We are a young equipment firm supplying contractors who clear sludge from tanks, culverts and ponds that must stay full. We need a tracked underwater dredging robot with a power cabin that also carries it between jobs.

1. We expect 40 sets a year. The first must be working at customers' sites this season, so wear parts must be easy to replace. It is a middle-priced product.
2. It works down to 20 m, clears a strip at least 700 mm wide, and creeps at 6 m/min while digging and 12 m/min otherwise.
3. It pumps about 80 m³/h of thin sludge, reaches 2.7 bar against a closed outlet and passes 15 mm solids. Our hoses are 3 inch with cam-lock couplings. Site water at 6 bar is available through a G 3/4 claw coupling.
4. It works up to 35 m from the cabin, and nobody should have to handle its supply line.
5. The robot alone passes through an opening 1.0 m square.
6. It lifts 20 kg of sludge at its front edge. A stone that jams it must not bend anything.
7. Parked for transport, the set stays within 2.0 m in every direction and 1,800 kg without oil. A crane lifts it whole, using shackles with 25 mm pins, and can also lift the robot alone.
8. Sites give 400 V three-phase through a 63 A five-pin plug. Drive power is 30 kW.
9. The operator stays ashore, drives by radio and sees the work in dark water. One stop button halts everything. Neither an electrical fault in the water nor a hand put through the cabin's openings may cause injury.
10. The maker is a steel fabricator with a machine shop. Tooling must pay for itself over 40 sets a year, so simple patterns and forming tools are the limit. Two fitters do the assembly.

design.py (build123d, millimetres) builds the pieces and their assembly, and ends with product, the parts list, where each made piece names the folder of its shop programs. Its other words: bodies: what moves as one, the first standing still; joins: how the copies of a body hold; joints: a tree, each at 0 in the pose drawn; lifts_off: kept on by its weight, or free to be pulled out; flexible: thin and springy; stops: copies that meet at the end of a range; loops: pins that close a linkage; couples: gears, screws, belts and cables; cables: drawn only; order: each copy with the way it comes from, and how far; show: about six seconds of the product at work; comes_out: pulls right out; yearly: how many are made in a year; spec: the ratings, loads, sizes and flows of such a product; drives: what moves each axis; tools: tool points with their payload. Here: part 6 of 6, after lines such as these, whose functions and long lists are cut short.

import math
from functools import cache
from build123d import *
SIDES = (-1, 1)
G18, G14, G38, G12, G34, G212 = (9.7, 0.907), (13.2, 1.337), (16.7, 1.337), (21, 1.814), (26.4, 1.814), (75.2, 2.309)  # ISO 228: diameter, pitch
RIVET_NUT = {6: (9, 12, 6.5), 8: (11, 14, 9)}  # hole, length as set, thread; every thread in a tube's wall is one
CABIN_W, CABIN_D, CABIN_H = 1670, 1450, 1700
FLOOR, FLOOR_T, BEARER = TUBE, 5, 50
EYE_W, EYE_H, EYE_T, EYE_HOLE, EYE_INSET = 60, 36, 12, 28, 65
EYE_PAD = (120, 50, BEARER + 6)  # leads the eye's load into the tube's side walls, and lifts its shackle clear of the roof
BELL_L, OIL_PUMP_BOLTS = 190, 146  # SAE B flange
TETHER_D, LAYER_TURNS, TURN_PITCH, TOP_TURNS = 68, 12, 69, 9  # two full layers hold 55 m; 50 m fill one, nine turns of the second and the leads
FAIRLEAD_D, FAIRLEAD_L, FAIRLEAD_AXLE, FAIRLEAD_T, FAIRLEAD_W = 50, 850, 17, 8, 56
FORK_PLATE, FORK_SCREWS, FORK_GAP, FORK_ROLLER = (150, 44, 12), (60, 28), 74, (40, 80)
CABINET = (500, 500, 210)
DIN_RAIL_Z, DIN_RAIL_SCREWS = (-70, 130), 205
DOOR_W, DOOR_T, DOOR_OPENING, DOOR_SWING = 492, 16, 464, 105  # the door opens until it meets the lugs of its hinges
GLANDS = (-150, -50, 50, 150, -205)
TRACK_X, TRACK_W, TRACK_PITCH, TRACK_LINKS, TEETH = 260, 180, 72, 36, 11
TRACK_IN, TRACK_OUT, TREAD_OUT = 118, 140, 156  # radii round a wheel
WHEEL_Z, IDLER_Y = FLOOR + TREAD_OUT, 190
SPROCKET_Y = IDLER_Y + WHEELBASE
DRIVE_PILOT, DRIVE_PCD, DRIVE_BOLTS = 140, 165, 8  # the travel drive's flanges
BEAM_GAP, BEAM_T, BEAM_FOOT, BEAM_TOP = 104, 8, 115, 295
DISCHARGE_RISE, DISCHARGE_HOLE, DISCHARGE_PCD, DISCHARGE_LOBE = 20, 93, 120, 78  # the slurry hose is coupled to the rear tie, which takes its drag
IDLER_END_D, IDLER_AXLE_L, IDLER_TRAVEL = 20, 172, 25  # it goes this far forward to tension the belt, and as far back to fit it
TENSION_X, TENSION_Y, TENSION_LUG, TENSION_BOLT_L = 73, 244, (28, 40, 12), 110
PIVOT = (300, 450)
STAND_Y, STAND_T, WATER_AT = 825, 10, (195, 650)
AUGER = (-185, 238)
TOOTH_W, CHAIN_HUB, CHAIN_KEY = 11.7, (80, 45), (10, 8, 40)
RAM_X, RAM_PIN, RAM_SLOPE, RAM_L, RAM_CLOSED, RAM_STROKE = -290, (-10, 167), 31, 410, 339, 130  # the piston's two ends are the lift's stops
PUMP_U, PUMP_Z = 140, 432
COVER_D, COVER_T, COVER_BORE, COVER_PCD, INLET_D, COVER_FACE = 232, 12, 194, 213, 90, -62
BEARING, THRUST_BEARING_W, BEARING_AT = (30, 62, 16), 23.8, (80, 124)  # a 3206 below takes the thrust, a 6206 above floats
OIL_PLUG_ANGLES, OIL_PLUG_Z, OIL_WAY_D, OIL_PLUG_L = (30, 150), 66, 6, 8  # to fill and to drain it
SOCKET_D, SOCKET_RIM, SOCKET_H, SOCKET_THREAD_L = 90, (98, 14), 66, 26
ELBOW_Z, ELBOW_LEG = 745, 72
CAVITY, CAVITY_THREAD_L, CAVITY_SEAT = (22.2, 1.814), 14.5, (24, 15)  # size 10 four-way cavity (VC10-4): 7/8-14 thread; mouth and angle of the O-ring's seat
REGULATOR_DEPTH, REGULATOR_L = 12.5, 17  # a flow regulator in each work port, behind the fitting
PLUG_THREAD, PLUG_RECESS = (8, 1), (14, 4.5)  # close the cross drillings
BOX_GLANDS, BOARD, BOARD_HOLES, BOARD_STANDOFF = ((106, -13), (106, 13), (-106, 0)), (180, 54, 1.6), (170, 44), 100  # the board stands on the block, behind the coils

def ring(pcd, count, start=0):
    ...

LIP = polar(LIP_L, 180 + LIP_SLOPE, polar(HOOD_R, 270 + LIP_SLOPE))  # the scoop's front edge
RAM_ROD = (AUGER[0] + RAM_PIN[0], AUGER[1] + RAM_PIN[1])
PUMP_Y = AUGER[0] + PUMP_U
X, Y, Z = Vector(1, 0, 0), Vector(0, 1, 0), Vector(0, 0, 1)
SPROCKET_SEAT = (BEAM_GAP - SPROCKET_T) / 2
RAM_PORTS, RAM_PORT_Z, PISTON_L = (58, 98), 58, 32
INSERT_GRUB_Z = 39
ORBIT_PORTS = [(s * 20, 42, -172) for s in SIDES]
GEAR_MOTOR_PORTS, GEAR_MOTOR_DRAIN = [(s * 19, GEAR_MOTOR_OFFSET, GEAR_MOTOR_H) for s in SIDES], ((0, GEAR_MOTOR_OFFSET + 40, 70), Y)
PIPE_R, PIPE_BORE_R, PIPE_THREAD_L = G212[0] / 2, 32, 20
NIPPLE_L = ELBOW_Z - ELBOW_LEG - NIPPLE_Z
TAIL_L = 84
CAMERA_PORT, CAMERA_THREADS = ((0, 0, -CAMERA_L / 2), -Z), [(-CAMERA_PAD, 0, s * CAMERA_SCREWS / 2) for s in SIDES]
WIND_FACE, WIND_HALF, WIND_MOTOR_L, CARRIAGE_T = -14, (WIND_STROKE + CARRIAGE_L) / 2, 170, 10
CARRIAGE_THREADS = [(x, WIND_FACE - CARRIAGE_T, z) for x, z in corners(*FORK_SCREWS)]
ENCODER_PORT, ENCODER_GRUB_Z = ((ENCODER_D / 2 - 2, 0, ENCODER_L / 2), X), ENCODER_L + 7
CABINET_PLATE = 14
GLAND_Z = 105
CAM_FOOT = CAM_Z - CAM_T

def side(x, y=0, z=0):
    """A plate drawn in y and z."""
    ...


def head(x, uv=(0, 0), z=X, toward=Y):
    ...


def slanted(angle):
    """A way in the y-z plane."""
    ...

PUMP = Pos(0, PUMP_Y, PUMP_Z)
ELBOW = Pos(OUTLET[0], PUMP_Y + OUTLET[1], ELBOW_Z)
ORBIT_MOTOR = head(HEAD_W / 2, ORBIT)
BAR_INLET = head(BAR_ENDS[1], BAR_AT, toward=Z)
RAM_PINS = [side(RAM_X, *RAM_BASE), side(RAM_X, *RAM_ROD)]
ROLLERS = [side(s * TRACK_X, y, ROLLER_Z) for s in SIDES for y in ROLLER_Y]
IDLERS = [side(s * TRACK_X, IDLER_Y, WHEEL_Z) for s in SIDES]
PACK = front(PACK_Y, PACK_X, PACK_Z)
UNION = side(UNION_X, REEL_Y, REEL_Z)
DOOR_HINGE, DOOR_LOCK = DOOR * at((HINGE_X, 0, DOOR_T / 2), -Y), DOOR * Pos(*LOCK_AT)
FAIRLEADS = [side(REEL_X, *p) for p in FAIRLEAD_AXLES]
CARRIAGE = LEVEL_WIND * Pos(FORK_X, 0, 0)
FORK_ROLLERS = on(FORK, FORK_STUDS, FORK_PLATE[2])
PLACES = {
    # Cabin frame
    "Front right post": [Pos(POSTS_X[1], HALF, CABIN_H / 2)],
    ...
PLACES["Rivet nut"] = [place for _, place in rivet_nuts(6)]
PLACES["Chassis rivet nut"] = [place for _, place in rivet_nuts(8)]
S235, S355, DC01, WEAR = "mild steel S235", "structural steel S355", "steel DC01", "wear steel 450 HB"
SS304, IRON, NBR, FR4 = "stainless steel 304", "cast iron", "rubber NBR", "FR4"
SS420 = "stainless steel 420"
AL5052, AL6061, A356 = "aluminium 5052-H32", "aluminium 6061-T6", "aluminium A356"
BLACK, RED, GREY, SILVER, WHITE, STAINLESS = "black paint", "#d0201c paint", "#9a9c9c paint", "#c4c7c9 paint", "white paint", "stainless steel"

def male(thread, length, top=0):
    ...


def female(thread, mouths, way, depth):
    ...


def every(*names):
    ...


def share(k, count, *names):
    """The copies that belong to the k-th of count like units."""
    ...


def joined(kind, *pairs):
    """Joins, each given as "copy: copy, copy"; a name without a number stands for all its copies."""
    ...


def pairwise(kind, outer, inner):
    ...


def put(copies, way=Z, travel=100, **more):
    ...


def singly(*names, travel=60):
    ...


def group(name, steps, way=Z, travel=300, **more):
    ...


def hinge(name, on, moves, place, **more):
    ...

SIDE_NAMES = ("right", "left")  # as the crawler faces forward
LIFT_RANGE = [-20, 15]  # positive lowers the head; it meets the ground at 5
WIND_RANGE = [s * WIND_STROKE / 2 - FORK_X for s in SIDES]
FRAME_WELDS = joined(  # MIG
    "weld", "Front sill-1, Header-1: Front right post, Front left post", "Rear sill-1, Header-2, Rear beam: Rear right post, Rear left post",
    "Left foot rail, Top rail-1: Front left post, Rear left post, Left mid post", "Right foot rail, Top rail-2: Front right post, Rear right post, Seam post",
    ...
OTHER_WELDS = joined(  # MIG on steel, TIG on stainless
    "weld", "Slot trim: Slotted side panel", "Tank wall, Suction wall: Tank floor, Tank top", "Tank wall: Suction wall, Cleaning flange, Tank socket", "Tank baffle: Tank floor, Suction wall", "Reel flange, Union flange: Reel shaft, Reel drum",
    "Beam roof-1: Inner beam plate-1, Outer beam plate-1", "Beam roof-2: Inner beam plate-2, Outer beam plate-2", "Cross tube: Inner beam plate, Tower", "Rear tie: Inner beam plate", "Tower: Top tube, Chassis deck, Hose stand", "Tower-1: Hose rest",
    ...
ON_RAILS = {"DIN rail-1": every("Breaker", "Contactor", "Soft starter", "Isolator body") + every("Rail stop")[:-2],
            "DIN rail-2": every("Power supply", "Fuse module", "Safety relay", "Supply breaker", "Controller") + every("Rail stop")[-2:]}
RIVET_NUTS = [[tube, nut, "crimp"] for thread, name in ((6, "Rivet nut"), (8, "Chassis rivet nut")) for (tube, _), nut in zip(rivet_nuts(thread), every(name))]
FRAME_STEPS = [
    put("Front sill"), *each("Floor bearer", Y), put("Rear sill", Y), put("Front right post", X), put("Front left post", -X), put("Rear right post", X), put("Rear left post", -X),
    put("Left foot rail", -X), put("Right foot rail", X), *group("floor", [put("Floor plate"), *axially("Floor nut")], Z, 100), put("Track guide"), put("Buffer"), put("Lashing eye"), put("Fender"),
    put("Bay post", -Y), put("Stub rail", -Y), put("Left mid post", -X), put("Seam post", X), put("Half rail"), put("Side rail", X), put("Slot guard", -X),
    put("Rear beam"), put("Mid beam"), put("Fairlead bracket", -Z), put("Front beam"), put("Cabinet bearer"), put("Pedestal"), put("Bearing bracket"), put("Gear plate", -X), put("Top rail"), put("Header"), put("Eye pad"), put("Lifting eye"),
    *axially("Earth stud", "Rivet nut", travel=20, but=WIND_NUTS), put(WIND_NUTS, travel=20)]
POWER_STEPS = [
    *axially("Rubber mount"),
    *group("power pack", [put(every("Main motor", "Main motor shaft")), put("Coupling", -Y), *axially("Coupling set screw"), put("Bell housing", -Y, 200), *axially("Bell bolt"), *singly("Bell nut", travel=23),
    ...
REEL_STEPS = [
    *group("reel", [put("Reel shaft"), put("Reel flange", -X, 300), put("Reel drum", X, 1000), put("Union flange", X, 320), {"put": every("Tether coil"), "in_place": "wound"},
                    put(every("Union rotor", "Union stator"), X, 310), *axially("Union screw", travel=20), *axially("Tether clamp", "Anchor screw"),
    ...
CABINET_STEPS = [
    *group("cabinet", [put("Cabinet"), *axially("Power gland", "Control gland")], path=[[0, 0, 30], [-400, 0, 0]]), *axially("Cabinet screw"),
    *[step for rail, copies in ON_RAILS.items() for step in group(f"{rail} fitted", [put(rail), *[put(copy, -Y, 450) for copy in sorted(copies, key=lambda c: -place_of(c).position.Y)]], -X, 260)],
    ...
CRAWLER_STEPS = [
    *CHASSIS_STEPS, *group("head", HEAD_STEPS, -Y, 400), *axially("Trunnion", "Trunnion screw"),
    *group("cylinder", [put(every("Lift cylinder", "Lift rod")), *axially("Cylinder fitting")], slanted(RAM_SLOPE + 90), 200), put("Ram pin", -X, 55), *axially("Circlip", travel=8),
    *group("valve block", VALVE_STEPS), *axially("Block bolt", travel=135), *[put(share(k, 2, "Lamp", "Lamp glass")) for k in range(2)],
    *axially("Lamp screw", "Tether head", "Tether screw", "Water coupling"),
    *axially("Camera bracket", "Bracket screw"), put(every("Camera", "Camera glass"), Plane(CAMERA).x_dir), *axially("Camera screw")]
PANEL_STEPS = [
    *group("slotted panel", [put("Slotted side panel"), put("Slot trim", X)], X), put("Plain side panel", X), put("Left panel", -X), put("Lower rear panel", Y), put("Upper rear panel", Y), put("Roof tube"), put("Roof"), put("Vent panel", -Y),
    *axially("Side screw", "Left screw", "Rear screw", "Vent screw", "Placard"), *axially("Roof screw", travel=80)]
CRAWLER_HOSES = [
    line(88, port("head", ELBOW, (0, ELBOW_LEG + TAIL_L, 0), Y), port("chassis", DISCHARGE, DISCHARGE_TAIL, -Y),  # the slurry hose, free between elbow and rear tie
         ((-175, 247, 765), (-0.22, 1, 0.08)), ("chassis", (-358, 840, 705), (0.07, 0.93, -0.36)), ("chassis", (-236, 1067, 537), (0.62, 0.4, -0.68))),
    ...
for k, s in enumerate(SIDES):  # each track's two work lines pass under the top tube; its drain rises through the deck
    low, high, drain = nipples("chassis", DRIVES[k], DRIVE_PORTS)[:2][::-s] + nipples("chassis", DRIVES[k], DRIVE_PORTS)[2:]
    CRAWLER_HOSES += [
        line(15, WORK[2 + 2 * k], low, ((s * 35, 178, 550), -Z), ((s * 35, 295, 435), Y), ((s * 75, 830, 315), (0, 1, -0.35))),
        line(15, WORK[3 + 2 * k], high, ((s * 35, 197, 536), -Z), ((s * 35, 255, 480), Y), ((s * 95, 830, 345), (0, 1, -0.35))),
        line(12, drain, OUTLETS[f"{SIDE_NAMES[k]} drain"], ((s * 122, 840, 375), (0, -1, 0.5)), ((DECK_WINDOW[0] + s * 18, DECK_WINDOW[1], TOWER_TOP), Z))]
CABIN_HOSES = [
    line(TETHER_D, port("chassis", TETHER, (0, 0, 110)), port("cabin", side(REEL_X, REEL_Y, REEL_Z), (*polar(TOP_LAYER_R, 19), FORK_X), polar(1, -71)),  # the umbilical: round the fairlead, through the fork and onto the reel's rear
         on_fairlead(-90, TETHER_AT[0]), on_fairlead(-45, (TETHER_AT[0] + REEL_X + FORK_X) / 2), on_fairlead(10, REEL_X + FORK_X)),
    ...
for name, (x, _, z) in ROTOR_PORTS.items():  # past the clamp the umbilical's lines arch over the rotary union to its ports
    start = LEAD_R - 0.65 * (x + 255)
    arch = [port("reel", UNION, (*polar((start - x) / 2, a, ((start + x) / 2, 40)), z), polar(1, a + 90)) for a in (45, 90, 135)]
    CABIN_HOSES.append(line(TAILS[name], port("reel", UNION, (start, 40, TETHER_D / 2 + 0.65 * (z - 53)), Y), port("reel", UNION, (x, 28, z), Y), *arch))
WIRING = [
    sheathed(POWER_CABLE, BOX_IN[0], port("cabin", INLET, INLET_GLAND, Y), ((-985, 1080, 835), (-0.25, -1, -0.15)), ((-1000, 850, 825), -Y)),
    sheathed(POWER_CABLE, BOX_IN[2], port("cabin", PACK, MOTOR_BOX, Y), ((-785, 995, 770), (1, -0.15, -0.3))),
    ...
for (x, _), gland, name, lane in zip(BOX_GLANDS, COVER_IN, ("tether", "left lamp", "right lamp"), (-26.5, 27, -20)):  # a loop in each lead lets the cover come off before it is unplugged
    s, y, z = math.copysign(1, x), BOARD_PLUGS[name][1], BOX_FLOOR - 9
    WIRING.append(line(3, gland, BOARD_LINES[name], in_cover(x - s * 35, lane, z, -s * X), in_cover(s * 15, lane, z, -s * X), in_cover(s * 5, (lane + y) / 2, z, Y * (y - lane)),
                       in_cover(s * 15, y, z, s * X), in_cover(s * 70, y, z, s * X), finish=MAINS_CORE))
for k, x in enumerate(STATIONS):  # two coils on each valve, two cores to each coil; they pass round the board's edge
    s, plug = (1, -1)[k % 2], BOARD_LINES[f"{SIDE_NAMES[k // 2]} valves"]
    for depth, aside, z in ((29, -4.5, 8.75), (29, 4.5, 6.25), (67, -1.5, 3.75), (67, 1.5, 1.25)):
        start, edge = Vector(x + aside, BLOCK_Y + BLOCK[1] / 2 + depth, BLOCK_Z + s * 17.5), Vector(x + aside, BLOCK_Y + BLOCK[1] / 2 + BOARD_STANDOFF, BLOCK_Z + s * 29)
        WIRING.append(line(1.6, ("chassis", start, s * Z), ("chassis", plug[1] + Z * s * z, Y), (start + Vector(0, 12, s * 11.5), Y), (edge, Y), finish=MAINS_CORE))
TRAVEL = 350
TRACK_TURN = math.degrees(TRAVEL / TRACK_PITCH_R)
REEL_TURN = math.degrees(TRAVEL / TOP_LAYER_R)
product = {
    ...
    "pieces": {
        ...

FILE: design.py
        "Coupling": {"bought": "jaw coupling size 48, bores 48 and 22.2 with keyways", "material": "cast iron", "finish": "blackened steel", "grams": 3500, "threads": female((8, 1.25), [(-42, 0, 80)], X, 18)},
        "Coupling set screw": {"bought": "ISO4026 M8x16"},
        "Bell housing": {"bought": "bell housing 350, IEC 180 to SAE B", "material": "aluminium", "finish": "aluminium", "grams": 5500, "threads": female((12, 1.75), [(*p, BELL_L) for p in ring(OIL_PUMP_BOLTS, 2)], -Z, 22)},
        "Bell bolt": {"bought": "ISO4017 M16x55"},
        "Bell nut": {"bought": "ISO7040 M16"},
        "Oil pump": {"bought": "tandem gear pump 43 + 27 mL/r, SAE B, common inlet, 160 bar", "material": "cast iron", "finish": "dark grey paint", "grams": 18000},
        "Oil pump shaft": {"bought": "tandem gear pump 43 + 27 mL/r, SAE B, common inlet, 160 bar", "material": "steel", "finish": "steel", "grams": 480},
        "Oil pump bolt": {"bought": "ISO4017 M12x30"},
        "Oil cooler": {"bought": "air-blast oil cooler 120 L/min, 12 kW, with guarded fan 24 V 120 W", "material": "aluminium", "finish": BLACK, "grams": 16000},
        "Station valve": {"bought": "station valve block: relief valves 155 and 160 bar with unloaders, pump and reel valves 24 V 30 W, proportional reducing and relieving valve for constant reel tension, brake port, gauge, pressure switch", "material": "steel", "finish": "blackened steel", "grams": 15000},
        "Cooler screw": {"bought": "ISO4762 M6x20"},
        "Station screw": {"bought": "ISO4762 M6x20"},
        # Hose reel
        "Reel shaft": {"folder": "reel_shaft", "material": S355, "finish": BLACK},
        "Reel flange": {"folder": "reel_flange", "material": S235, "finish": BLACK},
        "Union flange": {"folder": "union_flange", "material": S235, "finish": BLACK},
        "Reel drum": {"folder": "reel_drum", "material": S235, "finish": BLACK},
        "Tether coil": {"bought": "sheathed umbilical hose 68 across, 50 m, least bend radius 300: compact oil lines (EN 857) DN25, DN19, DN16 and DN12, and a cable 4 x 2.5 with video pair", "material": "rubber NBR", "finish": "black rubber", "grams": 170000},
        "Reel key": {"bought": "parallel key DIN6885 A 12 x 8 x 80, steel C45", "material": "steel C45", "finish": "steel", "grams": 58},
        "Pillow block": {"bought": "cast pillow block bearing UCP208 for a 40 mm shaft", "material": "cast iron", "finish": "dark grey paint", "grams": 1720},
        "Pillow insert": {"bought": "cast pillow block bearing UCP208 for a 40 mm shaft", "material": "bearing steel 100Cr6", "finish": "bright steel", "grams": 280, "threads": female((6, 1), [(25.9, 0, 24)], -X, 5.9)},
        "Pillow set screw": {"bought": "ISO4026 M6x6"},
        "Pillow bolt": {"bought": "ISO4017 M14x50"},
        "Pillow nut": {"bought": "ISO7040 M14"},
        "Union rotor": {"bought": "through-bore rotary union, passages DN25, DN19, DN16 and DN12, 160 bar, with slip ring 4 x 15 A and video", "material": "steel", "finish": "zinc steel", "grams": 14000},
        "Union stator": {"bought": "through-bore rotary union, passages DN25, DN19, DN16 and DN12, 160 bar, with slip ring 4 x 15 A and video", "material": "steel", "finish": "zinc steel", "grams": 20000},
        "Union screw": {"bought": "ISO4762 M6x18"},
        "Tether clamp": {"bought": "heavy hose saddle clamp 68", "material": "aluminium", "finish": "aluminium", "grams": 300},
        "Anchor screw": {"bought": "ISO4762 M6x16"},
        "Stay bolt": {"bought": "ISO4017 M10x35"},
        "Stay nut": {"bought": "ISO7040 M10"},
        "Reel drive": {"bought": "helical bevel gearbox 10:1, hollow shaft 40, with spring brake and orbital hydraulic motor 50 mL/r, cross-port relief 90 bar", "material": "cast iron", "finish": "dark grey paint", "grams": 26000},
        "Reel drive output": {"bought": "helical bevel gearbox 10:1, hollow shaft 40, with spring brake and orbital hydraulic motor 50 mL/r, cross-port relief 90 bar", "material": "steel", "finish": "steel", "grams": 1500},
        "Reel drive bolt": {"bought": "ISO4762 M10x25"},
        "Fairlead roller": {"bought": "galvanised guide roller 50 x 3 x 850 on sealed ball bearings, axle 17 tapped M10", "material": "steel", "finish": "zinc steel", "grams": 3100},
        "Fairlead axle": {"bought": "galvanised guide roller 50 x 3 x 850 on sealed ball bearings, axle 17 tapped M10", "material": "steel", "finish": "zinc steel", "grams": 1500, "threads": [t for s in SIDES for t in female((10, 1.5), [(0, 0, s * FAIRLEAD_L / 2)], -s * Z, 20)]},
        "Fairlead bolt": {"bought": "ISO4017 M10x25"},
        "Level wind": {"bought": "sealed linear unit with rail guide and ball screw 16 x 5, stroke 759, IP65, with servo motor 24 V 40 W, planetary gear 10:1 and master encoder input", "material": "aluminium", "finish": "aluminium", "grams": 6200},
        "Level wind carriage": {"bought": "sealed linear unit with rail guide and ball screw 16 x 5, stroke 759, IP65, with servo motor 24 V 40 W, planetary gear 10:1 and master encoder input", "material": "aluminium", "finish": "aluminium", "grams": 600, "threads": female((6, 1), CARRIAGE_THREADS, Y, CARRIAGE_T - 0.5)},
        "Level wind screw": {"bought": "ISO4762 M6x70"},
        "Fork plate": {"folder": "fork_plate", "material": S235, "finish": BLACK},
        "Fork screw": {"bought": "ISO7380 M6x20", "finish": "blackened steel"},
        "Fork roller": {"bought": "galvanised side guide roller 40 x 80 on sealed ball bearings, stud M12", "material": "steel", "finish": "zinc steel", "grams": 520},
        "Fork stud": {"bought": "galvanised side guide roller 40 x 80 on sealed ball bearings, stud M12", "material": "steel", "finish": "zinc steel", "grams": 190, "threads": male((12, 1.75), FORK_PLATE[2] - 1)},
        "Reel encoder": {"bought": "absolute multiturn encoder 24 V, hollow shaft 40, IP67, with torque stay", "material": "aluminium", "finish": "aluminium", "grams": 700},
        "Encoder sleeve": {"bought": "absolute multiturn encoder 24 V, hollow shaft 40, IP67, with torque stay", "material": "stainless steel", "finish": STAINLESS, "grams": 400, "threads": female((6, 1), [(26, 0, ENCODER_GRUB_Z)], -X, 6)},
        "Sleeve set screw": {"bought": "ISO4026 M6x6"},
        # Control cabinet
        "Cabinet": {"bought": "steel enclosure 500 x 500 x 226, IP66, with mounting plate, earth studs, hinged door and quarter-turn lock", "material": "steel", "finish": GREY, "grams": 15000, "threads": female((5, 0.8), [(s * DIN_RAIL_SCREWS, y, CABINET_PLATE) for y in DIN_RAIL_Z for s in SIDES], -Z, 10) + female((32, 1.5), [(x, -CABINET[1] / 2, GLAND_Z) for x in GLANDS], Y, 8)},
        "Cabinet door": {"bought": "steel enclosure 500 x 500 x 226, IP66, with mounting plate, earth studs, hinged door and quarter-turn lock", "material": "steel", "finish": GREY, "grams": 4000},
        "Hinge pin": {"bought": "grooved hinge pin 6 x 60 with head, stainless", "material": "stainless steel", "finish": STAINLESS, "grams": 14},
        "Lock insert": {"bought": "quarter-turn lock insert for an 8 mm square key, with O-ring and cam 34", "material": "zinc", "finish": "chrome", "grams": 20, "threads": female((6, 1), [(0, 0, CAM_FOOT + 0.2)], Z, 14.8)},
        "Lock cam": {"bought": "quarter-turn lock insert for an 8 mm square key, with O-ring and cam 34", "material": "steel", "finish": "zinc steel", "grams": 24},
        "Cam screw": {"bought": "ISO7380 M6x10", "finish": "blackened steel"},
        "Cabinet screw": {"bought": "ISO7380 M6x16", "finish": "blackened steel"},
        "Power gland": {"bought": "nickel-plated cable gland M32 x 1.5 with clamping insert, IP68", "material": "brass", "finish": "nickel", "grams": 90, "threads": male((32, 1.5), 8)},
        "Control gland": {"bought": "nickel-plated cable gland M32 x 1.5 with reducing insert, IP68", "material": "brass", "finish": "nickel", "grams": 90, "threads": male((32, 1.5), 8)},
        "DIN rail": {"bought": "top-hat rail EN 60715 35 x 7.5 x 440", "material": "steel", "finish": "zinc steel", "grams": 150},
        "Rail screw": {"bought": "ISO7380 M5x8", "finish": "blackened steel"},
        "Breaker": {"bought": "circuit breaker 400 V 63 A with earth-leakage trip 30 mA and phase relay, rail clip", "material": "PA6", "finish": "white plastic", "grams": 900},
        "Contactor": {"bought": "contactor 400 V 65 A, coil 24 V, with mirror contact, rail clip", "material": "PA6", "finish": "grey plastic", "grams": 900},
        "Soft starter": {"bought": "soft starter 400 V 30 kW with overload trip, control 24 V, rail clip", "material": "PA6", "finish": "dark grey plastic", "grams": 1800},
        "Isolator body": {"bought": "isolator switch 400 V 63 A, 3-pole, with terminal shrouds and 6 mm extension shaft, rail clip", "material": "PA6", "finish": "grey plastic", "grams": 320},
        "Power supply": {"bought": "power supply 400 V to 24 V 20 A, output isolated from the mains by reinforced insulation (SELV), rail clip", "material": "aluminium", "finish": "aluminium", "grams": 1500},
        "Fuse module": {"bought": "electronic fuse module 24 V, four channels set to 4, 4, 8 and 10 A, rail clip", "material": "PA6", "finish": "grey plastic", "grams": 160},
        "Safety relay": {"bought": "two-channel safety relay 24 V with manual reset, three contacts 10 A, rail clip", "material": "PA6", "finish": "yellow plastic", "grams": 200},
        "Supply breaker": {"bought": "circuit breaker 400 V C6 A, 3-pole, rail clip", "material": "PA6", "finish": "white plastic", "grams": 350},
        "Controller": {"bought": "controller 24 V with radio receiver, stop outputs, video input and RS-485, rail clip", "material": "PA6", "finish": "dark grey plastic", "grams": 600},
        "Rail stop": {"bought": "end clamp 9.5 wide with clamping screw, rail clip", "material": "PA6", "finish": "grey plastic", "grams": 15},
        "Stop button": {"bought": "emergency stop switch 22 mm, 24 V, twist release, with screw-on block of 2 NC", "material": "PA6", "finish": "red plastic", "grams": 30, "threads": male((22, 1.5), 14)},
        "Start button": {"bought": "start push button 22 mm, 24 V, 1 NO", "material": "PA6", "finish": "green plastic", "grams": 20, "threads": male((22, 1.5), 14)},
        "Reset button": {"bought": "reset push button 22 mm, 24 V, 1 NO", "material": "PA6", "finish": "blue plastic", "grams": 20, "threads": male((22, 1.5), 14)},
        "Antenna": {"bought": "puck antenna 2.4 GHz, 22 mm fixing", "material": "PC", "finish": "black plastic", "grams": 50, "threads": male((22, 1.5), 14)},
        "Remote": {"bought": "radio remote control with two joysticks, stop button and its own battery", "material": "PA6", "finish": "yellow plastic", "grams": 700},
        "Remote magnet": {"bought": "MAGNET 20x3"},
        "Isolator": {"bought": "door-interlock rotary handle for a 6 mm shaft, lockable, 22 mm fixing", "material": "PA6", "finish": "yellow plastic", "grams": 60, "threads": male((22, 1.5), 14)},
        "Screen": {"bought": "touch screen 5.7 inch, 24 V 7 W, 22 mm fixing", "material": "PC", "finish": "black plastic", "grams": 250, "threads": male((22, 1.5), 14)},
        "Stop contacts": {"bought": "emergency stop switch 22 mm, 24 V, twist release, with screw-on block of 2 NC", "material": "PA6", "finish": "grey plastic", "grams": 35, "threads": female((22, 1.5), [(0, 0, 0)], Z, 15)},
        "Start contacts": {"bought": "start push button 22 mm, 24 V, 1 NO", "material": "PA6", "finish": "grey plastic", "grams": 25, "threads": female((22, 1.5), [(0, 0, 0)], Z, 15)},
        "Reset contacts": {"bought": "reset push button 22 mm, 24 V, 1 NO", "material": "PA6", "finish": "grey plastic", "grams": 25, "threads": female((22, 1.5), [(0, 0, 0)], Z, 15)},
        "Antenna base": {"bought": "puck antenna 2.4 GHz, 22 mm fixing", "material": "PC", "finish": "black plastic", "grams": 15, "threads": female((22, 1.5), [(0, 0, 0)], Z, 15)},
        "Handle coupling": {"bought": "door-interlock rotary handle for a 6 mm shaft, lockable, 22 mm fixing", "material": "PA6", "finish": "grey plastic", "grams": 35, "threads": female((22, 1.5), [(0, 0, 0)], Z, 15)},
        "Screen body": {"bought": "touch screen 5.7 inch, 24 V 7 W, 22 mm fixing", "material": "PC", "finish": "black plastic", "grams": 180, "threads": female((22, 1.5), [(0, 0, 0)], Z, 15)},
        "Mains inlet": {"bought": "wall inlet IEC 60309, 400 V 63 A, 5 pins", "material": "PA6", "finish": "dark grey plastic", "grams": 1400},
        "Inlet screw": {"bought": "ISO4762 M6x20"},
        # Chassis
        "Inner beam plate": {"folder": "inner_beam_plate", "material": S355, "finish": BLACK},
        "Outer beam plate": {"folder": "outer_beam_plate", "material": S355, "finish": BLACK},
        "Beam roof": {"folder": "beam_roof", "material": S355, "finish": BLACK},
        "Tension lug": {"folder": "tension_lug", "material": S355, "finish": BLACK},
        "Cross tube": {"folder": "cross_tube", "material": S355, "finish": BLACK},
        "Rear tie": {"folder": "rear_tie", "material": S355, "finish": BLACK},
        "Tower": {"folder": "tower", "material": S355, "finish": BLACK},
        "Top tube": {"folder": "top_tube", "material": S355, "finish": BLACK},
        "Chassis deck": {"folder": "chassis_deck", "material": S355, "finish": BLACK},
        "Hose stand": {"folder": "hose_stand", "material": S355, "finish": BLACK},
        "Hose rest": {"folder": "hose_rest", "material": S355, "finish": BLACK},
        "Hoist lug": {"folder": "hoist_lug", "material": S355, "finish": BLACK},
        "Chassis ear": {"folder": "chassis_ear", "material": S355, "finish": BLACK},
        "Chassis rivet nut": {"bought": "blind rivet nut M8, countersunk head, sheet 2-4.5, stainless", "material": "stainless steel", "finish": STAINLESS, "grams": 4, "threads": female((8, 1.25), [(0, 0, -RIVET_NUT[8][1])], Z, RIVET_NUT[8][2])},
        # Running gear
        "Travel drive": {"bought": "hydraulic travel motor 12.56 mL/r with planetary gearbox 36.96:1, face seal and counterbalance valve", "material": "cast iron", "finish": BLACK, "grams": 11000, "threads": female((10, 1.5), [(*p, 0) for p in ring(DRIVE_PCD, DRIVE_BOLTS, 22.5)], Z, 14)},
        "Travel hub": {"bought": "hydraulic travel motor 12.56 mL/r with planetary gearbox 36.96:1, face seal and counterbalance valve", "material": "steel", "finish": BLACK, "grams": 7000, "threads": female((10, 1.5), [(*p, SPROCKET_SEAT) for p in ring(DRIVE_PCD, DRIVE_BOLTS, 22.5)], -Z, 14)},
        "Drive screw": {"bought": "ISO4762 M10x20", "material": "stainless steel 304", "finish": STAINLESS},
        "Track sprocket": {"folder": "track_sprocket", "material": WEAR, "finish": BLACK},
        "Sprocket screw": {"bought": "ISO4762 M10x30", "material": "stainless steel 304", "finish": STAINLESS},
        "Roller": {"bought": "track roller 90 for 180 mm rubber belts, oil-filled for life, with metal face seals", "material": "steel C45", "finish": BLACK, "grams": 1900},
        "Roller axle": {"bought": "track roller 90 for 180 mm rubber belts, oil-filled for life, with metal face seals", "material": "steel C45", "finish": BLACK, "grams": 500, "threads": [t for s in SIDES for t in female((12, 1.75), [(0, 0, s * BEAM_GAP / 2)], -s * Z, 21)]},
        "Axle bolt": {"bought": "ISO4017 M12x25", "material": "stainless steel 304", "finish": STAINLESS},
        "Idler": {"bought": "track idler 236 for 180 mm rubber belts, oil-filled for life, with metal face seals", "material": "cast iron", "finish": BLACK, "grams": 7000},
        "Idler axle": {"bought": "track idler 236 for 180 mm rubber belts, oil-filled for life, with metal face seals", "material": "steel C45", "finish": BLACK, "grams": 700, "threads": female((10, 1.5), [(-IDLER_END_D / 2, 0, s * TENSION_X) for s in SIDES], X, IDLER_END_D)},
        "Tension bolt": {"bought": "ISO4017 M10x110", "material": "stainless steel 304", "finish": STAINLESS},
        "Tension nut": {"bought": "ISO4032 M10", "material": "stainless steel 304", "finish": STAINLESS},
        "Rubber track": {"bought": "steel-cored rubber track belt 180 x 72 x 36", "material": "rubber NR", "finish": "black rubber", "grams": 21000},
        # Valve block and lamps
        "Manifold": {"folder": "manifold", "material": AL6061, "finish": "black anodised aluminium"},
        "Passage plug": {"bought": "port plug M8 x 1 with elastomer seal and hexagon socket, 400 bar", "material": "stainless steel", "finish": STAINLESS, "grams": 6, "threads": male(PLUG_THREAD, 8)},
        "Gallery plug": {"bought": "port plug G 3/8 with seal and hexagon socket", "material": "steel", "finish": "zinc steel", "grams": 26, "threads": male(G38, 11)},
        "Cartridge valve": {"bought": "proportional 4/3 cartridge valve 7/8-14 for cavity VC10-4, 22 L/min, 250 bar, two coils 24 V 0.8 A", "material": "steel", "finish": "blackened steel", "grams": 750, "threads": male(CAVITY, 9.5, -2)},
        "Flow regulator": {"bought": "screw-in pressure-compensated flow regulator G 3/8 with free return, set to 22 (auger), 9 (tracks) or 2.5 L/min (lift)", "material": "steel", "finish": "steel", "grams": 22, "threads": male(G38, REGULATOR_L)},
        "Work fitting": {"bought": "hose fitting G 3/8, 45 degrees, DN8", "material": "stainless steel", "finish": STAINLESS, "grams": 95, "threads": male(G38, 11)},
        "Supply fitting": {"bought": "hose fitting G 3/8, 90 degrees, DN10", "material": "stainless steel", "finish": STAINLESS, "grams": 105, "threads": male(G38, 11)},
        "Block guard": {"folder": "block_guard", "material": AL5052, "finish": "aluminium"},
        "Guard screw": {"bought": "ISO4762 M6x20", "material": "stainless steel 304", "finish": STAINLESS},
        "Block bolt": {"bought": "ISO4762 M8x140", "material": "stainless steel 304", "finish": STAINLESS},
        "Cover gasket": {"folder": "cover_gasket", "material": NBR, "finish": "black rubber"},
        "Valve cover": {"folder": "valve_cover", "material": A356, "finish": BLACK},
        "Cover screw": {"bought": "ISO4762 M6x20", "material": "stainless steel 304", "finish": STAINLESS},
        "Driver board": {"folder": "driver_board", "material": FR4, "finish": "green"},
        "Board spacer": {"bought": "hexagon standoff M3 x 100, male and female, brass", "material": "brass", "finish": "nickel", "grams": 21, "threads": male((3, 0.5), 6) + female((3, 0.5), [(0, 0, BOARD_STANDOFF)], -Z, 10)},
        "Board screw": {"bought": "ISO4762 M3x8", "material": "stainless steel 304", "finish": STAINLESS},
        "Cover gland": {"bought": "nickel-plated cable gland M16 x 1.5 with clamping insert, IP68", "material": "brass", "finish": "nickel", "grams": 25, "threads": male((16, 1.5), 8)},
        "Lamp gland": {"bought": "nickel-plated cable gland M16 x 1.5 with reducing insert, IP68", "material": "brass", "finish": "nickel", "grams": 25, "threads": male((16, 1.5), 8)},
        "Lamp": {"bought": "underwater LED lamp 24 V 18 W, IP68, with foot", "material": "aluminium", "finish": "aluminium", "grams": 850},
        "Lamp glass": {"bought": "underwater LED lamp 24 V 18 W, IP68, with foot", "material": "glass", "finish": "clear", "grams": 40},
        "Lamp screw": {"bought": "ISO4762 M8x20", "material": "stainless steel 304", "finish": STAINLESS},
        "Tether head": {"bought": "umbilical termination with strain relief, four oil lines and one cable, branched to nine outlets", "material": "stainless steel", "finish": STAINLESS, "grams": 6500},
        "Water coupling": {"bought": "claw coupling G 3/4 with hose nipple DN13", "material": "brass", "finish": "brass", "grams": 330, "threads": male(G34, STAND_T + 2)},
        "Tether screw": {"bought": "ISO4762 M8x20", "material": "stainless steel 304", "finish": STAINLESS},
        "Discharge bend": {"bought": "flanged bend DN80 with 3 inch cam-lock adapter (EN 14420-7) and crimped hose tail", "material": "stainless steel", "finish": STAINLESS, "grams": 4200, "threads": female((8, 1.25), [(*p, 0) for p in ring(DISCHARGE_PCD, 4, 45)], -Z, 12)},
        "Discharge screw": {"bought": "ISO4762 M8x25", "material": "stainless steel 304", "finish": STAINLESS},
        # Lift
        "Trunnion": {"folder": "trunnion", "material": SS420, "finish": STAINLESS},
        "Trunnion screw": {"bought": "ISO4762 M8x16", "material": "stainless steel 304", "finish": STAINLESS},
        "Lift arm": {"folder": "lift_arm", "material": S355, "finish": BLACK},
        "Arm bush": {"bought": "flanged bronze bush 25 x 32 x 20, flange 38 x 4, graphite-plugged for running under water", "material": "bronze", "finish": "bronze", "grams": 62},
        "Arm bolt": {"bought": "ISO4017 M12x40", "material": "stainless steel 304", "finish": STAINLESS},
        "Arm nut": {"bought": "ISO7040 M12", "material": "stainless steel 304", "finish": STAINLESS},
        "Lift cylinder": {"bought": "hydraulic cylinder 40/25 x 130 with double counterbalance valve, eye ends for 20 mm pins, 180 bar", "material": "steel", "finish": BLACK, "grams": 3000, "threads": female(G14, [(x, 0, RAM_PORT_Z) for x in RAM_PORTS], -Z, 12)},
        "Lift rod": {"bought": "hydraulic cylinder 40/25 x 130 with double counterbalance valve, eye ends for 20 mm pins, 180 bar", "material": "steel, hard chromed", "finish": "chrome", "grams": 1469},
        "Cylinder fitting": {"bought": "hose fitting G 1/4, 90 degrees, DN6", "material": "stainless steel", "finish": STAINLESS, "grams": 60, "threads": male(G14, 11)},
        "Ram pin": {"folder": "ram_pin", "material": SS420, "finish": STAINLESS},
        "Circlip": {"bought": "shaft circlip DIN 471 20 x 1.2, groove 19 x 1.3, stainless", "material": "stainless spring steel", "finish": STAINLESS, "grams": 2, "flexible": True},
        # Head
        "Hood": {"folder": "hood", "material": SS304, "finish": STAINLESS},
        "Idle cheek": {"folder": "idle_cheek", "material": SS304, "finish": STAINLESS},
        "Drive cheek": {"folder": "drive_cheek", "material": SS304, "finish": STAINLESS},
        "Duct side": {"folder": "duct_side", "material": SS304, "finish": STAINLESS},
        "Duct back": {"folder": "duct_back", "material": SS304, "finish": STAINLESS},
        "Head rib": {"folder": "head_rib", "material": SS304, "finish": STAINLESS},
        "Pump deck": {"folder": "pump_deck", "material": SS304, "finish": STAINLESS},
        "Head ear": {"folder": "head_ear", "material": SS304, "finish": STAINLESS},
        "Hood stiffener": {"folder": "hood_stiffener", "material": SS304, "finish": STAINLESS},
        "Ear tie": {"folder": "ear_tie", "material": SS304, "finish": STAINLESS},
        "Bar bracket": {"folder": "bar_bracket", "material": SS304, "finish": STAINLESS},
        "Flushing bar": {"folder": "flushing_bar", "material": SS304, "finish": STAINLESS},
        "Bar clamp": {"bought": "pipe saddle clamp 32, stainless", "material": "stainless steel", "finish": STAINLESS, "grams": 150},
        "Clamp screw": {"bought": "ISO4762 M6x30", "material": "stainless steel 304", "finish": STAINLESS},
        "Nozzle": {"bought": "flushing nozzle G 1/8, 3 mm jet", "material": "stainless steel", "finish": STAINLESS, "grams": 28, "threads": male(G18, 5)},
        "Bar plug": {"bought": "screw plug DIN908 G3/4, stainless, hexagon socket 12", "material": "stainless steel", "finish": STAINLESS, "grams": 70, "threads": male(G34, 13)},
        "Bar inlet": {"bought": "block elbow G 3/4 with hose ferrule DN13", "material": "stainless steel", "finish": STAINLESS, "grams": 260, "threads": male(G34, 13)},
        # Auger and its drive
        "Auger tube": {"folder": "auger_tube", "material": SS304, "finish": STAINLESS},
        "Right hand flight": {"folder": "right_hand_flight", "material": SS304, "finish": STAINLESS},
        "Left hand flight": {"folder": "left_hand_flight", "material": SS304, "finish": STAINLESS},
        "End stub": {"folder": "end_stub", "material": SS420, "finish": STAINLESS},
        "Drive stub": {"folder": "drive_stub", "material": SS420, "finish": STAINLESS},
        "Cross bolt": {"bought": "ISO4017 M12x65", "material": "stainless steel 304", "finish": STAINLESS},
        "Cross nut": {"bought": "ISO7040 M12", "material": "stainless steel 304", "finish": STAINLESS},
        "Auger bearing": {"bought": "flanged bearing unit UCF207, stainless, triple-lip seals, shaft 35, bolts 92 apart", "material": "stainless steel", "finish": STAINLESS, "grams": 1300},
        "Auger insert": {"bought": "flanged bearing unit UCF207, stainless, triple-lip seals, shaft 35, bolts 92 apart", "material": "stainless steel 420", "finish": "bright steel", "grams": 220, "threads": female((6, 1), [(23.4, 0, INSERT_GRUB_Z)], -X, 5.9)},
        "Insert set screw": {"bought": "ISO4026 M6x6", "material": "stainless steel 304", "finish": STAINLESS},
        "Bearing bolt": {"bought": "ISO4017 M12x25", "material": "stainless steel 304", "finish": STAINLESS},
        "Bearing dowel": {"bought": "ISO2338 5x16", "material": "stainless steel 304", "finish": STAINLESS},
        "Diamond pin": {"bought": "diamond locating pin, stainless, shank 5 m6 x 8, head 4.95 x 8, lands 1.5", "material": "stainless steel 304", "finish": STAINLESS, "grams": 2},
        "Shaft seal": {"bought": "pressure shaft seal 35 x 52 x 7, short supported lip, stainless spring, rated 10 bar to 500 rpm", "material": "rubber NBR", "finish": "black rubber", "grams": 14},
        "Auger motor": {"bought": "orbital hydraulic motor 200 mL/r, SAE A flange, shaft 25, G 1/2 ports, high-pressure shaft seal, cross-port relief 125 bar", "material": "cast iron", "finish": SILVER, "grams": 7200, "threads": female(G12, ORBIT_PORTS, -Y, 14)},
        "Auger motor shaft": {"bought": "orbital hydraulic motor 200 mL/r, SAE A flange, shaft 25, G 1/2 ports, high-pressure shaft seal, cross-port relief 125 bar", "material": "steel", "finish": "steel", "grams": 510},
        "Auger motor bolt": {"bought": "ISO4017 M10x25", "material": "stainless steel 304", "finish": STAINLESS},
        "Auger motor ring": {"bought": "ORING 82x2"},
        "Auger fitting": {"bought": "hose fitting G 1/2, 90 degrees, DN10", "material": "stainless steel", "finish": STAINLESS, "grams": 160, "threads": male(G12, 11)},
        "Stub key": {"bought": "parallel key DIN6885 A 10 x 8 x 40, steel C45", "material": "steel C45", "finish": "steel", "grams": 24},
        "Auger sprocket": {"bought": "duplex sprocket 60H-2, 17 teeth, bore 35, keyway 10", "material": "steel C45", "finish": "steel", "grams": 1830, "threads": female((6, 1), [(CHAIN_HUB[0] / 2, 0, 0)], -X, 19.2)},
        "Motor sprocket": {"bought": "duplex sprocket 60H-2, 17 teeth, bore 25, keyway 8", "material": "steel C45", "finish": "steel", "grams": 2000, "threads": female((6, 1), [(CHAIN_HUB[0] / 2, 0, 0)], -X, 24.2)},
        "Sprocket set screw": {"bought": "ISO4026 M6x12", "material": "stainless steel 304", "finish": STAINLESS},
        "Chain": {"bought": "roller chain 60H-2, heavy duplex, 42 pitches, 62.6 kN", "material": "steel", "finish": "grey steel", "grams": 2900},
        "Chain tensioner": {"bought": "chain tensioner for 60H-2: polyethylene shoe on a slotted steel plate", "material": "steel and PE", "finish": "green plastic", "grams": 200},
        "Tensioner screw": {"bought": "ISO4762 M8x12", "material": "stainless steel 304", "finish": STAINLESS},
        "Case gasket": {"folder": "case_gasket", "material": NBR, "finish": "black rubber"},
        "Chain case": {"folder": "chain_case", "material": A356, "finish": SILVER},
        "Case screw": {"bought": "ISO4762 M6x16", "material": "stainless steel 304", "finish": STAINLESS},
        "Grease nipple": {"bought": "stainless grease nipple M6, DIN 71412 A", "material": "stainless steel", "finish": STAINLESS, "grams": 3, "threads": male((6, 1), 5)},
        # Slurry pump
        "Volute": {"folder": "volute", "material": IRON, "finish": RED},
        "Suction cover": {"folder": "suction_cover", "material": IRON, "finish": BLACK},
        "Cover ring": {"bought": "ORING 189x3"},
        "Suction cover screw": {"bought": "ISO7380 M8x16", "material": "stainless steel 304", "finish": STAINLESS},
        "Deck bolt": {"bought": "ISO4762 M8x30", "material": "stainless steel 304", "finish": STAINLESS},
        "Bearing housing": {"folder": "bearing_housing", "material": IRON, "finish": RED},
        "Housing ring": {"bought": "ORING 85x3"},
        "Housing screw": {"bought": "ISO4762 M8x20", "material": "stainless steel 304", "finish": STAINLESS},
        "Pump shaft": {"folder": "pump_shaft", "material": SS420, "finish": STAINLESS},
        "Bearing outer ring": {"bought": "double-row angular contact ball bearing 3206 A-2RS, 30 x 62 x 23.8, greased for life", "material": "bearing steel 100Cr6", "finish": "bright steel", "grams": 175},
        "Bearing inner ring": {"bought": "double-row angular contact ball bearing 3206 A-2RS, 30 x 62 x 23.8, greased for life", "material": "bearing steel 100Cr6", "finish": "bright steel", "grams": 115},
        "Upper outer ring": {"bought": "deep groove ball bearing 6206-2RS, 30 x 62 x 16, greased for life", "material": "bearing steel 100Cr6", "finish": "bright steel", "grams": 120},
        "Upper inner ring": {"bought": "deep groove ball bearing 6206-2RS, 30 x 62 x 16, greased for life", "material": "bearing steel 100Cr6", "finish": "bright steel", "grams": 80},
        "Bearing spring": {"bought": "ball bearing disc spring 61.5 x 40.5 x 0.7, 1.8 high when free", "material": "spring steel", "finish": "blackened steel", "grams": 9, "flexible": True},
        "Lip seal": {"bought": "shaft seal 25 x 52 x 7", "material": "rubber NBR", "finish": "black rubber", "grams": 20},
        "Oil plug": {"bought": "taper plug DIN 906 M8 x 1, stainless", "material": "stainless steel", "finish": STAINLESS, "grams": 2, "threads": male(PLUG_THREAD, OIL_PLUG_L)},
        "Seal seat": {"bought": "mechanical face seal 25, silicon carbide", "material": "silicon carbide", "finish": "dark grey plastic", "grams": 20},
        "Seal ring": {"bought": "mechanical face seal 25, silicon carbide", "material": "stainless steel", "finish": STAINLESS, "grams": 50},
        "Impeller": {"folder": "impeller", "material": SS420, "finish": STAINLESS},
        "Impeller key": {"bought": "parallel key DIN6885 A 6 x 6 x 28, stainless", "material": "stainless steel", "finish": STAINLESS, "grams": 7},
        "Impeller washer": {"bought": "shaft-end washer 8.4 x 32 x 5, stainless", "material": "stainless steel", "finish": STAINLESS, "grams": 29},
        "Impeller bolt": {"bought": "ISO4017 M8x20", "material": "stainless steel 304", "finish": STAINLESS},
        "Motor adapter": {"folder": "motor_adapter", "material": AL6061, "finish": "aluminium"},
        "Adapter ring": {"bought": "ORING 61.5x2"},
        "Pilot ring": {"bought": "ORING 36x1.5"},
        "Adapter screw": {"bought": "ISO4762 M6x20", "material": "stainless steel 304", "finish": STAINLESS},
        "Pump motor": {"bought": "hydraulic gear motor 25 mL/r, group 2, rear ports G 1/2, with overrun check valve", "material": "aluminium", "finish": SILVER, "grams": 3900, "threads": female(G12, GEAR_MOTOR_PORTS, -Z, 14)},
        "Pump motor shaft": {"bought": "hydraulic gear motor 25 mL/r, group 2, rear ports G 1/2, with overrun check valve", "material": "steel", "finish": "steel", "grams": 225},
        "Pump motor screw": {"bought": "ISO4762 M8x25", "material": "stainless steel 304", "finish": STAINLESS},
        "Pump fitting": {"bought": "hose fitting G 1/2, 90 degrees, DN16", "material": "stainless steel", "finish": STAINLESS, "grams": 170, "threads": male(G12, 11)},
        "Outlet socket": {"folder": "outlet_socket", "material": SS304, "finish": STAINLESS, "threads": female(G212, [(0, 0, SOCKET_H)], -Z, SOCKET_THREAD_L)},
        "Socket lock screw": {"bought": "ISO4026 M8x10", "material": "stainless steel 304", "finish": STAINLESS},
        "Pipe nipple": {"bought": "pipe nipple G 2 1/2, stainless", "material": "stainless steel", "finish": STAINLESS, "grams": 950, "threads": male(G212, PIPE_THREAD_L) + male(G212, PIPE_THREAD_L, NIPPLE_L + PIPE_THREAD_L)},
        "Pipe elbow": {"bought": "pipe elbow 90 degrees G 2 1/2, stainless", "material": "stainless steel", "finish": STAINLESS, "grams": 1500, "threads": female(G212, [(0, 0, -ELBOW_LEG)], Z, 24) + female(G212, [(0, ELBOW_LEG, 0)], -Y, 24)},
        "Hose tail": {"bought": "hose tail G 2 1/2 with crimped ferrule for 3 inch hose", "material": "stainless steel", "finish": STAINLESS, "grams": 1200, "threads": male(G212, PIPE_THREAD_L)},
        # Camera
        "Camera bracket": {"folder": "camera_bracket", "material": S355, "finish": BLACK},
        "Bracket screw": {"bought": "ISO4762 M8x20", "material": "stainless steel 304", "finish": STAINLESS},
        "Camera": {"bought": "underwater camera 24 V 8 W with 120 degree lens and LED ring, IP68 to 50 m", "material": "stainless steel", "finish": STAINLESS, "grams": 450, "threads": female((6, 1), CAMERA_THREADS, X, 12)},
        "Camera glass": {"bought": "underwater camera 24 V 8 W with 120 degree lens and LED ring, IP68 to 50 m", "material": "glass", "finish": "clear", "grams": 10},
        "Camera screw": {"bought": "ISO4762 M6x16", "material": "stainless steel 304", "finish": STAINLESS},
    },
    "bodies": {
        "cabin": every("Floor plate"),
        "door": every("Cabinet door", "Stop button", "Start button", "Reset button", "Isolator", "Screen", "Antenna", "Stop contacts", "Start contacts", "Reset contacts", "Handle coupling", "Screen body", "Antenna base", "Remote", "Remote magnet"),
        "door lock": every("Lock insert", "Lock cam", "Cam screw"),
        "power shaft": every("Main motor shaft", "Coupling", "Coupling set screw", "Oil pump shaft"),
        "reel": every("Reel shaft", "Reel flange", "Union flange", "Reel drum", "Tether coil", "Tether clamp", "Anchor screw", "Reel key", "Pillow insert", "Pillow set screw", "Union rotor", "Union screw", "Reel drive output", "Encoder sleeve", "Sleeve set screw"),
        **{f"fairlead {k + 1}": share(k, len(FAIRLEADS), "Fairlead roller") for k in range(len(FAIRLEADS))},
        "carriage": every("Level wind carriage", "Fork plate", "Fork screw", "Fork stud"),
        **{f"fork roller {k + 1}": share(k, 2, "Fork roller") for k in range(2)},
        "chassis": share(0, 2, "Ram pin", "Circlip") + every("Inner beam plate", "Outer beam plate", "Beam roof", "Tension lug", "Cross tube", "Rear tie", "Tower", "Top tube",
                "Chassis deck", "Hose stand", "Hose rest", "Hoist lug", "Chassis ear", "Chassis rivet nut", "Travel drive", "Drive screw", "Roller axle", "Axle bolt", "Idler axle", "Tension bolt", "Tension nut",
                "Rubber track", "Manifold", "Passage plug", "Gallery plug", "Cartridge valve", "Flow regulator", "Work fitting", "Supply fitting", "Block guard", "Guard screw", "Block bolt", "Cover gasket",
                "Valve cover", "Cover screw", "Driver board", "Board spacer", "Board screw", "Cover gland", "Lamp gland", "Lamp", "Lamp glass", "Lamp screw", "Tether head",
                "Water coupling", "Tether screw", "Discharge bend", "Discharge screw", "Trunnion", "Trunnion screw"),
        **{f"{name} sprocket": share(k, 2, "Travel hub", "Track sprocket", "Sprocket screw") for k, name in enumerate(SIDE_NAMES)},
        **{f"{name} idler": share(k, 2, "Idler") for k, name in enumerate(SIDE_NAMES)},
        **{f"roller {k + 1}": share(k, len(ROLLERS), "Roller") for k in range(len(ROLLERS))},
        "head": share(1, 2, "Ram pin", "Circlip") + every("Lift arm", "Arm bush", "Arm bolt", "Arm nut", "Hood", "Idle cheek", "Drive cheek", "Duct side", "Duct back", "Head rib",
                "Pump deck", "Head ear", "Hood stiffener", "Ear tie", "Bar bracket", "Flushing bar", "Bar clamp", "Clamp screw", "Nozzle", "Bar plug", "Bar inlet", "Auger bearing",
                "Bearing bolt", "Bearing dowel", "Diamond pin", "Shaft seal", "Auger motor", "Auger motor bolt", "Auger motor ring", "Auger fitting", "Chain", "Chain tensioner", "Tensioner screw", "Case gasket", "Chain case", "Case screw", "Grease nipple",
                "Volute", "Suction cover", "Cover ring", "Suction cover screw", "Deck bolt", "Bearing housing", "Housing ring", "Housing screw", "Bearing outer ring", "Upper outer ring", "Bearing spring", "Lip seal", "Oil plug",
                "Seal seat", "Motor adapter", "Adapter ring", "Pilot ring", "Adapter screw", "Pump motor", "Pump motor screw", "Pump fitting", "Outlet socket", "Socket lock screw", "Pipe nipple", "Pipe elbow", "Hose tail",
                "Camera bracket", "Bracket screw", "Camera", "Camera glass", "Camera screw"),
        "barrel": every("Lift cylinder", "Cylinder fitting"),
        "rod": every("Lift rod"),
        "auger": share(0, 2, "Sprocket set screw") + every("Auger tube", "Right hand flight", "Left hand flight", "End stub", "Drive stub", "Cross bolt", "Cross nut", "Auger insert",
                "Insert set screw", "Stub key", "Auger sprocket"),
        "auger motor": share(1, 2, "Sprocket set screw") + every("Auger motor shaft", "Motor sprocket"),
        "impeller": every("Pump shaft", "Bearing inner ring", "Upper inner ring", "Seal ring", "Impeller", "Impeller key", "Impeller washer", "Impeller bolt", "Pump motor shaft"),
    },
    "joins": [  # screws of crawler and power pack go in with threadlocker, which also seals the threads that pass through a wall
        *FRAME_WELDS, *OTHER_WELDS, *RIVET_NUTS, *joined("glue", "Placard: Vent panel", "Remote magnet: Remote"), *joined("magnet", "Remote magnet: Cabinet door"),
        *pairwise("press", "Lift arm", "Arm bush"), *pairwise("snap", "Ram pin", "Circlip"),
        *joined("press", "Hinge pin: Cabinet", "Shaft seal, Bearing dowel, Diamond pin: Drive cheek", "Outlet socket: Volute", "Bearing inner ring, Upper inner ring, Seal ring: Pump shaft", "Seal seat, Lip seal: Bearing housing"),
        *joined("clamp", "Bar clamp: Flushing bar"), *[[copy, rail, "clamp"] for rail, copies in ON_RAILS.items() for copy in copies],
    ],

    "joints": [
        hinge("door", "cabin", "door", DOOR_HINGE, range=[0, DOOR_SWING], after={"door lock": 90}, holds_by=["Lock cam-1", "Cabinet-1"]),
        hinge("door lock", "door", "door lock", DOOR_LOCK, range=[0, 90]),
        hinge("power pack", "cabin", "power shaft", PACK),
        hinge("reel", "cabin", "reel", UNION),
        *[hinge(f"fairlead {k + 1}", "cabin", f"fairlead {k + 1}", place) for k, place in enumerate(FAIRLEADS)],
        {"name": "level wind", "type": "slide", "on": "cabin", "moves": "carriage", "at": list(CARRIAGE.position), "axis": [1, 0, 0], "range": WIND_RANGE},
        *[hinge(f"fork roller {k + 1}", "carriage", f"fork roller {k + 1}", place) for k, place in enumerate(FORK_ROLLERS)],
        # The crawler drives and steers freely on its belts
        {"name": "travel", "type": "slide", "on": "cabin", "moves": "chassis", "at": [0, IDLER_Y, FLOOR], "axis": [0, -1, 0], "range": [0, SPROCKET_Y + TREAD_OUT], "lifts_off": True, "comes_out": True},
        *[hinge(f"{name} track", "chassis", f"{name} sprocket", side(s * TRACK_X, SPROCKET_Y, WHEEL_Z)) for s, name in zip(SIDES, SIDE_NAMES)],
        *[hinge(f"{name} idler", "chassis", f"{name} idler", place) for place, name in zip(IDLERS, SIDE_NAMES)],
        *[hinge(f"roller {k + 1}", "chassis", f"roller {k + 1}", place) for k, place in enumerate(ROLLERS)],
        hinge("lift", "chassis", "head", side(0, *PIVOT), range=LIFT_RANGE),
        hinge("cylinder swing", "chassis", "barrel", RAM_PINS[0]),
        {"name": "cylinder stroke", "type": "slide", "on": "barrel", "moves": "rod", "at": [RAM_X, *RAM_ROD], "axis": list(-slanted(RAM_SLOPE))},
        hinge("auger motor", "head", "auger motor", ORBIT_MOTOR),
        hinge("auger", "head", "auger", head(0)),
        hinge("impeller", "head", "impeller", PUMP * Pos(0, 0, BEARING_AT[0])),
    ],
    "stops": [
        {"joint": "travel", "at": 0, "between": ["Rear tie-1", "Buffer-1"]},
        *[{"joint": "door", "at": end, "between": ["Cabinet door-1", "Cabinet-1"]} for end in (0, DOOR_SWING)],
        *[{"joint": "door lock", "at": end, "between": ["Lock cam-1", "Cabinet door-1"]} for end in (0, 90)],
        *[{"joint": "level wind", "at": end, "between": ["Level wind carriage-1", "Level wind-1"]} for end in WIND_RANGE],
    ],
    "loops": [{"between": ["rod", "head"], "at": [RAM_X, *RAM_ROD], "axis": [1, 0, 0]}],
    "couples": [
        {"follows": "auger", "drive": "auger motor", "between": ["Auger sprocket-1", "Motor sprocket-1"], "belt": "Chain-1"},
        *[{"follows": f"{name} idler", "drive": f"{name} track", "between": [f"Idler-{k + 1}", f"Track sprocket-{k + 1}"], "belt": f"Rubber track-{k + 1}"} for k, name in enumerate(SIDE_NAMES)],
        *[{"follows": f"roller {3 * k + i}", "drive": f"{name} track", "between": [f"Roller-{3 * k + i}", f"Track sprocket-{k + 1}"], "belt": f"Rubber track-{k + 1}"} for k, name in enumerate(SIDE_NAMES) for i in (1, 2, 3)],
    ],
    "drives": [  # what brakes is a counterbalance valve on the tracks and on the lift, and a spring brake on the reel
        *[{"joint": f"{name} track", "by": share(k, 2, "Travel drive", "Travel hub"), "rated": 700, "peak": 940, "speed": 114, "brake": True} for k, name in enumerate(SIDE_NAMES)],
        {"joint": "lift", "by": every("Lift cylinder", "Lift rod"), "rated": 1800, "peak": 2200, "speed": 8, "brake": True},
        {"joint": "auger motor", "by": every("Auger motor", "Auger motor shaft"), "rated": 300, "peak": 350, "speed": 660},
        {"joint": "impeller", "by": every("Pump motor", "Pump motor shaft"), "rated": 52, "peak": 53, "speed": 13740},
        {"joint": "reel", "by": every("Reel drive", "Reel drive output"), "rated": 450, "peak": 600, "speed": 60, "brake": True},
        {"joint": "level wind", "by": every("Level wind", "Level wind carriage"), "rated": 1000, "peak": 1500, "speed": 25},
        {"joint": "power pack", "by": every("Main motor", "Main motor shaft"), "rated": 195, "peak": 400, "speed": 8820},
    ],
    "tools": [{"on": "Hood-1", "at": [0, AUGER[0] + LIP[0], AUGER[1] + LIP[1]], "payload_kg": 20}],  # sludge in the scoop
    "cables": CRAWLER_HOSES + CABIN_HOSES + WIRING,
    "order": [*FRAME_STEPS, *POWER_STEPS, put("Oil cooler"), put("Station valve"), *singly("Cooler screw", "Station screw", travel=20), *REEL_STEPS, *CABINET_STEPS, *PANEL_STEPS, *group("crawler", CRAWLER_STEPS, -Y, 1300)],
    "show": [
        {"move": {"lift": -18, "power pack": 720}, "seconds": 1.2},
        {"move": {"travel": TRAVEL, "left track": TRACK_TURN, "right track": TRACK_TURN, "reel": -REEL_TURN, "level wind": -TURN_PITCH * REEL_TURN / 360, "power pack": 1800}, "seconds": 2},
        {"light": True, "move": {"lift": 10, "auger motor": -360, "impeller": -1080, "power pack": 2520}, "seconds": 1.3},
        {"move": {"auger motor": -1440, "impeller": -4320, "power pack": 3600}, "seconds": 2, "steady": True},
    ],
    "spec": {
        "grams": 1440000,
        "size": [CABIN_W, None, CABIN_H + EYE_PAD[2] + EYE_H + EYE_W / 2], "volts": 400, "watts": 30000,
        "flows": [{"of": "water", "bar": 2.7, "in": [0, PUMP_Y, PUMP_Z + COVER_FACE - COVER_T + 3], "out": list(ELBOW.position + Y * (ELBOW_LEG + TAIL_L - 5)), "bore": 15},  # the slurry, through the pump
                  {"of": "water", "bar": 6, "in": list((BAR_INLET * Pos(52, 0, 17)).position), "out": list((PLACES["Nozzle"][0] * Pos(0, 0, 30)).position), "bore": 2.5}],  # flushing water
    },
}
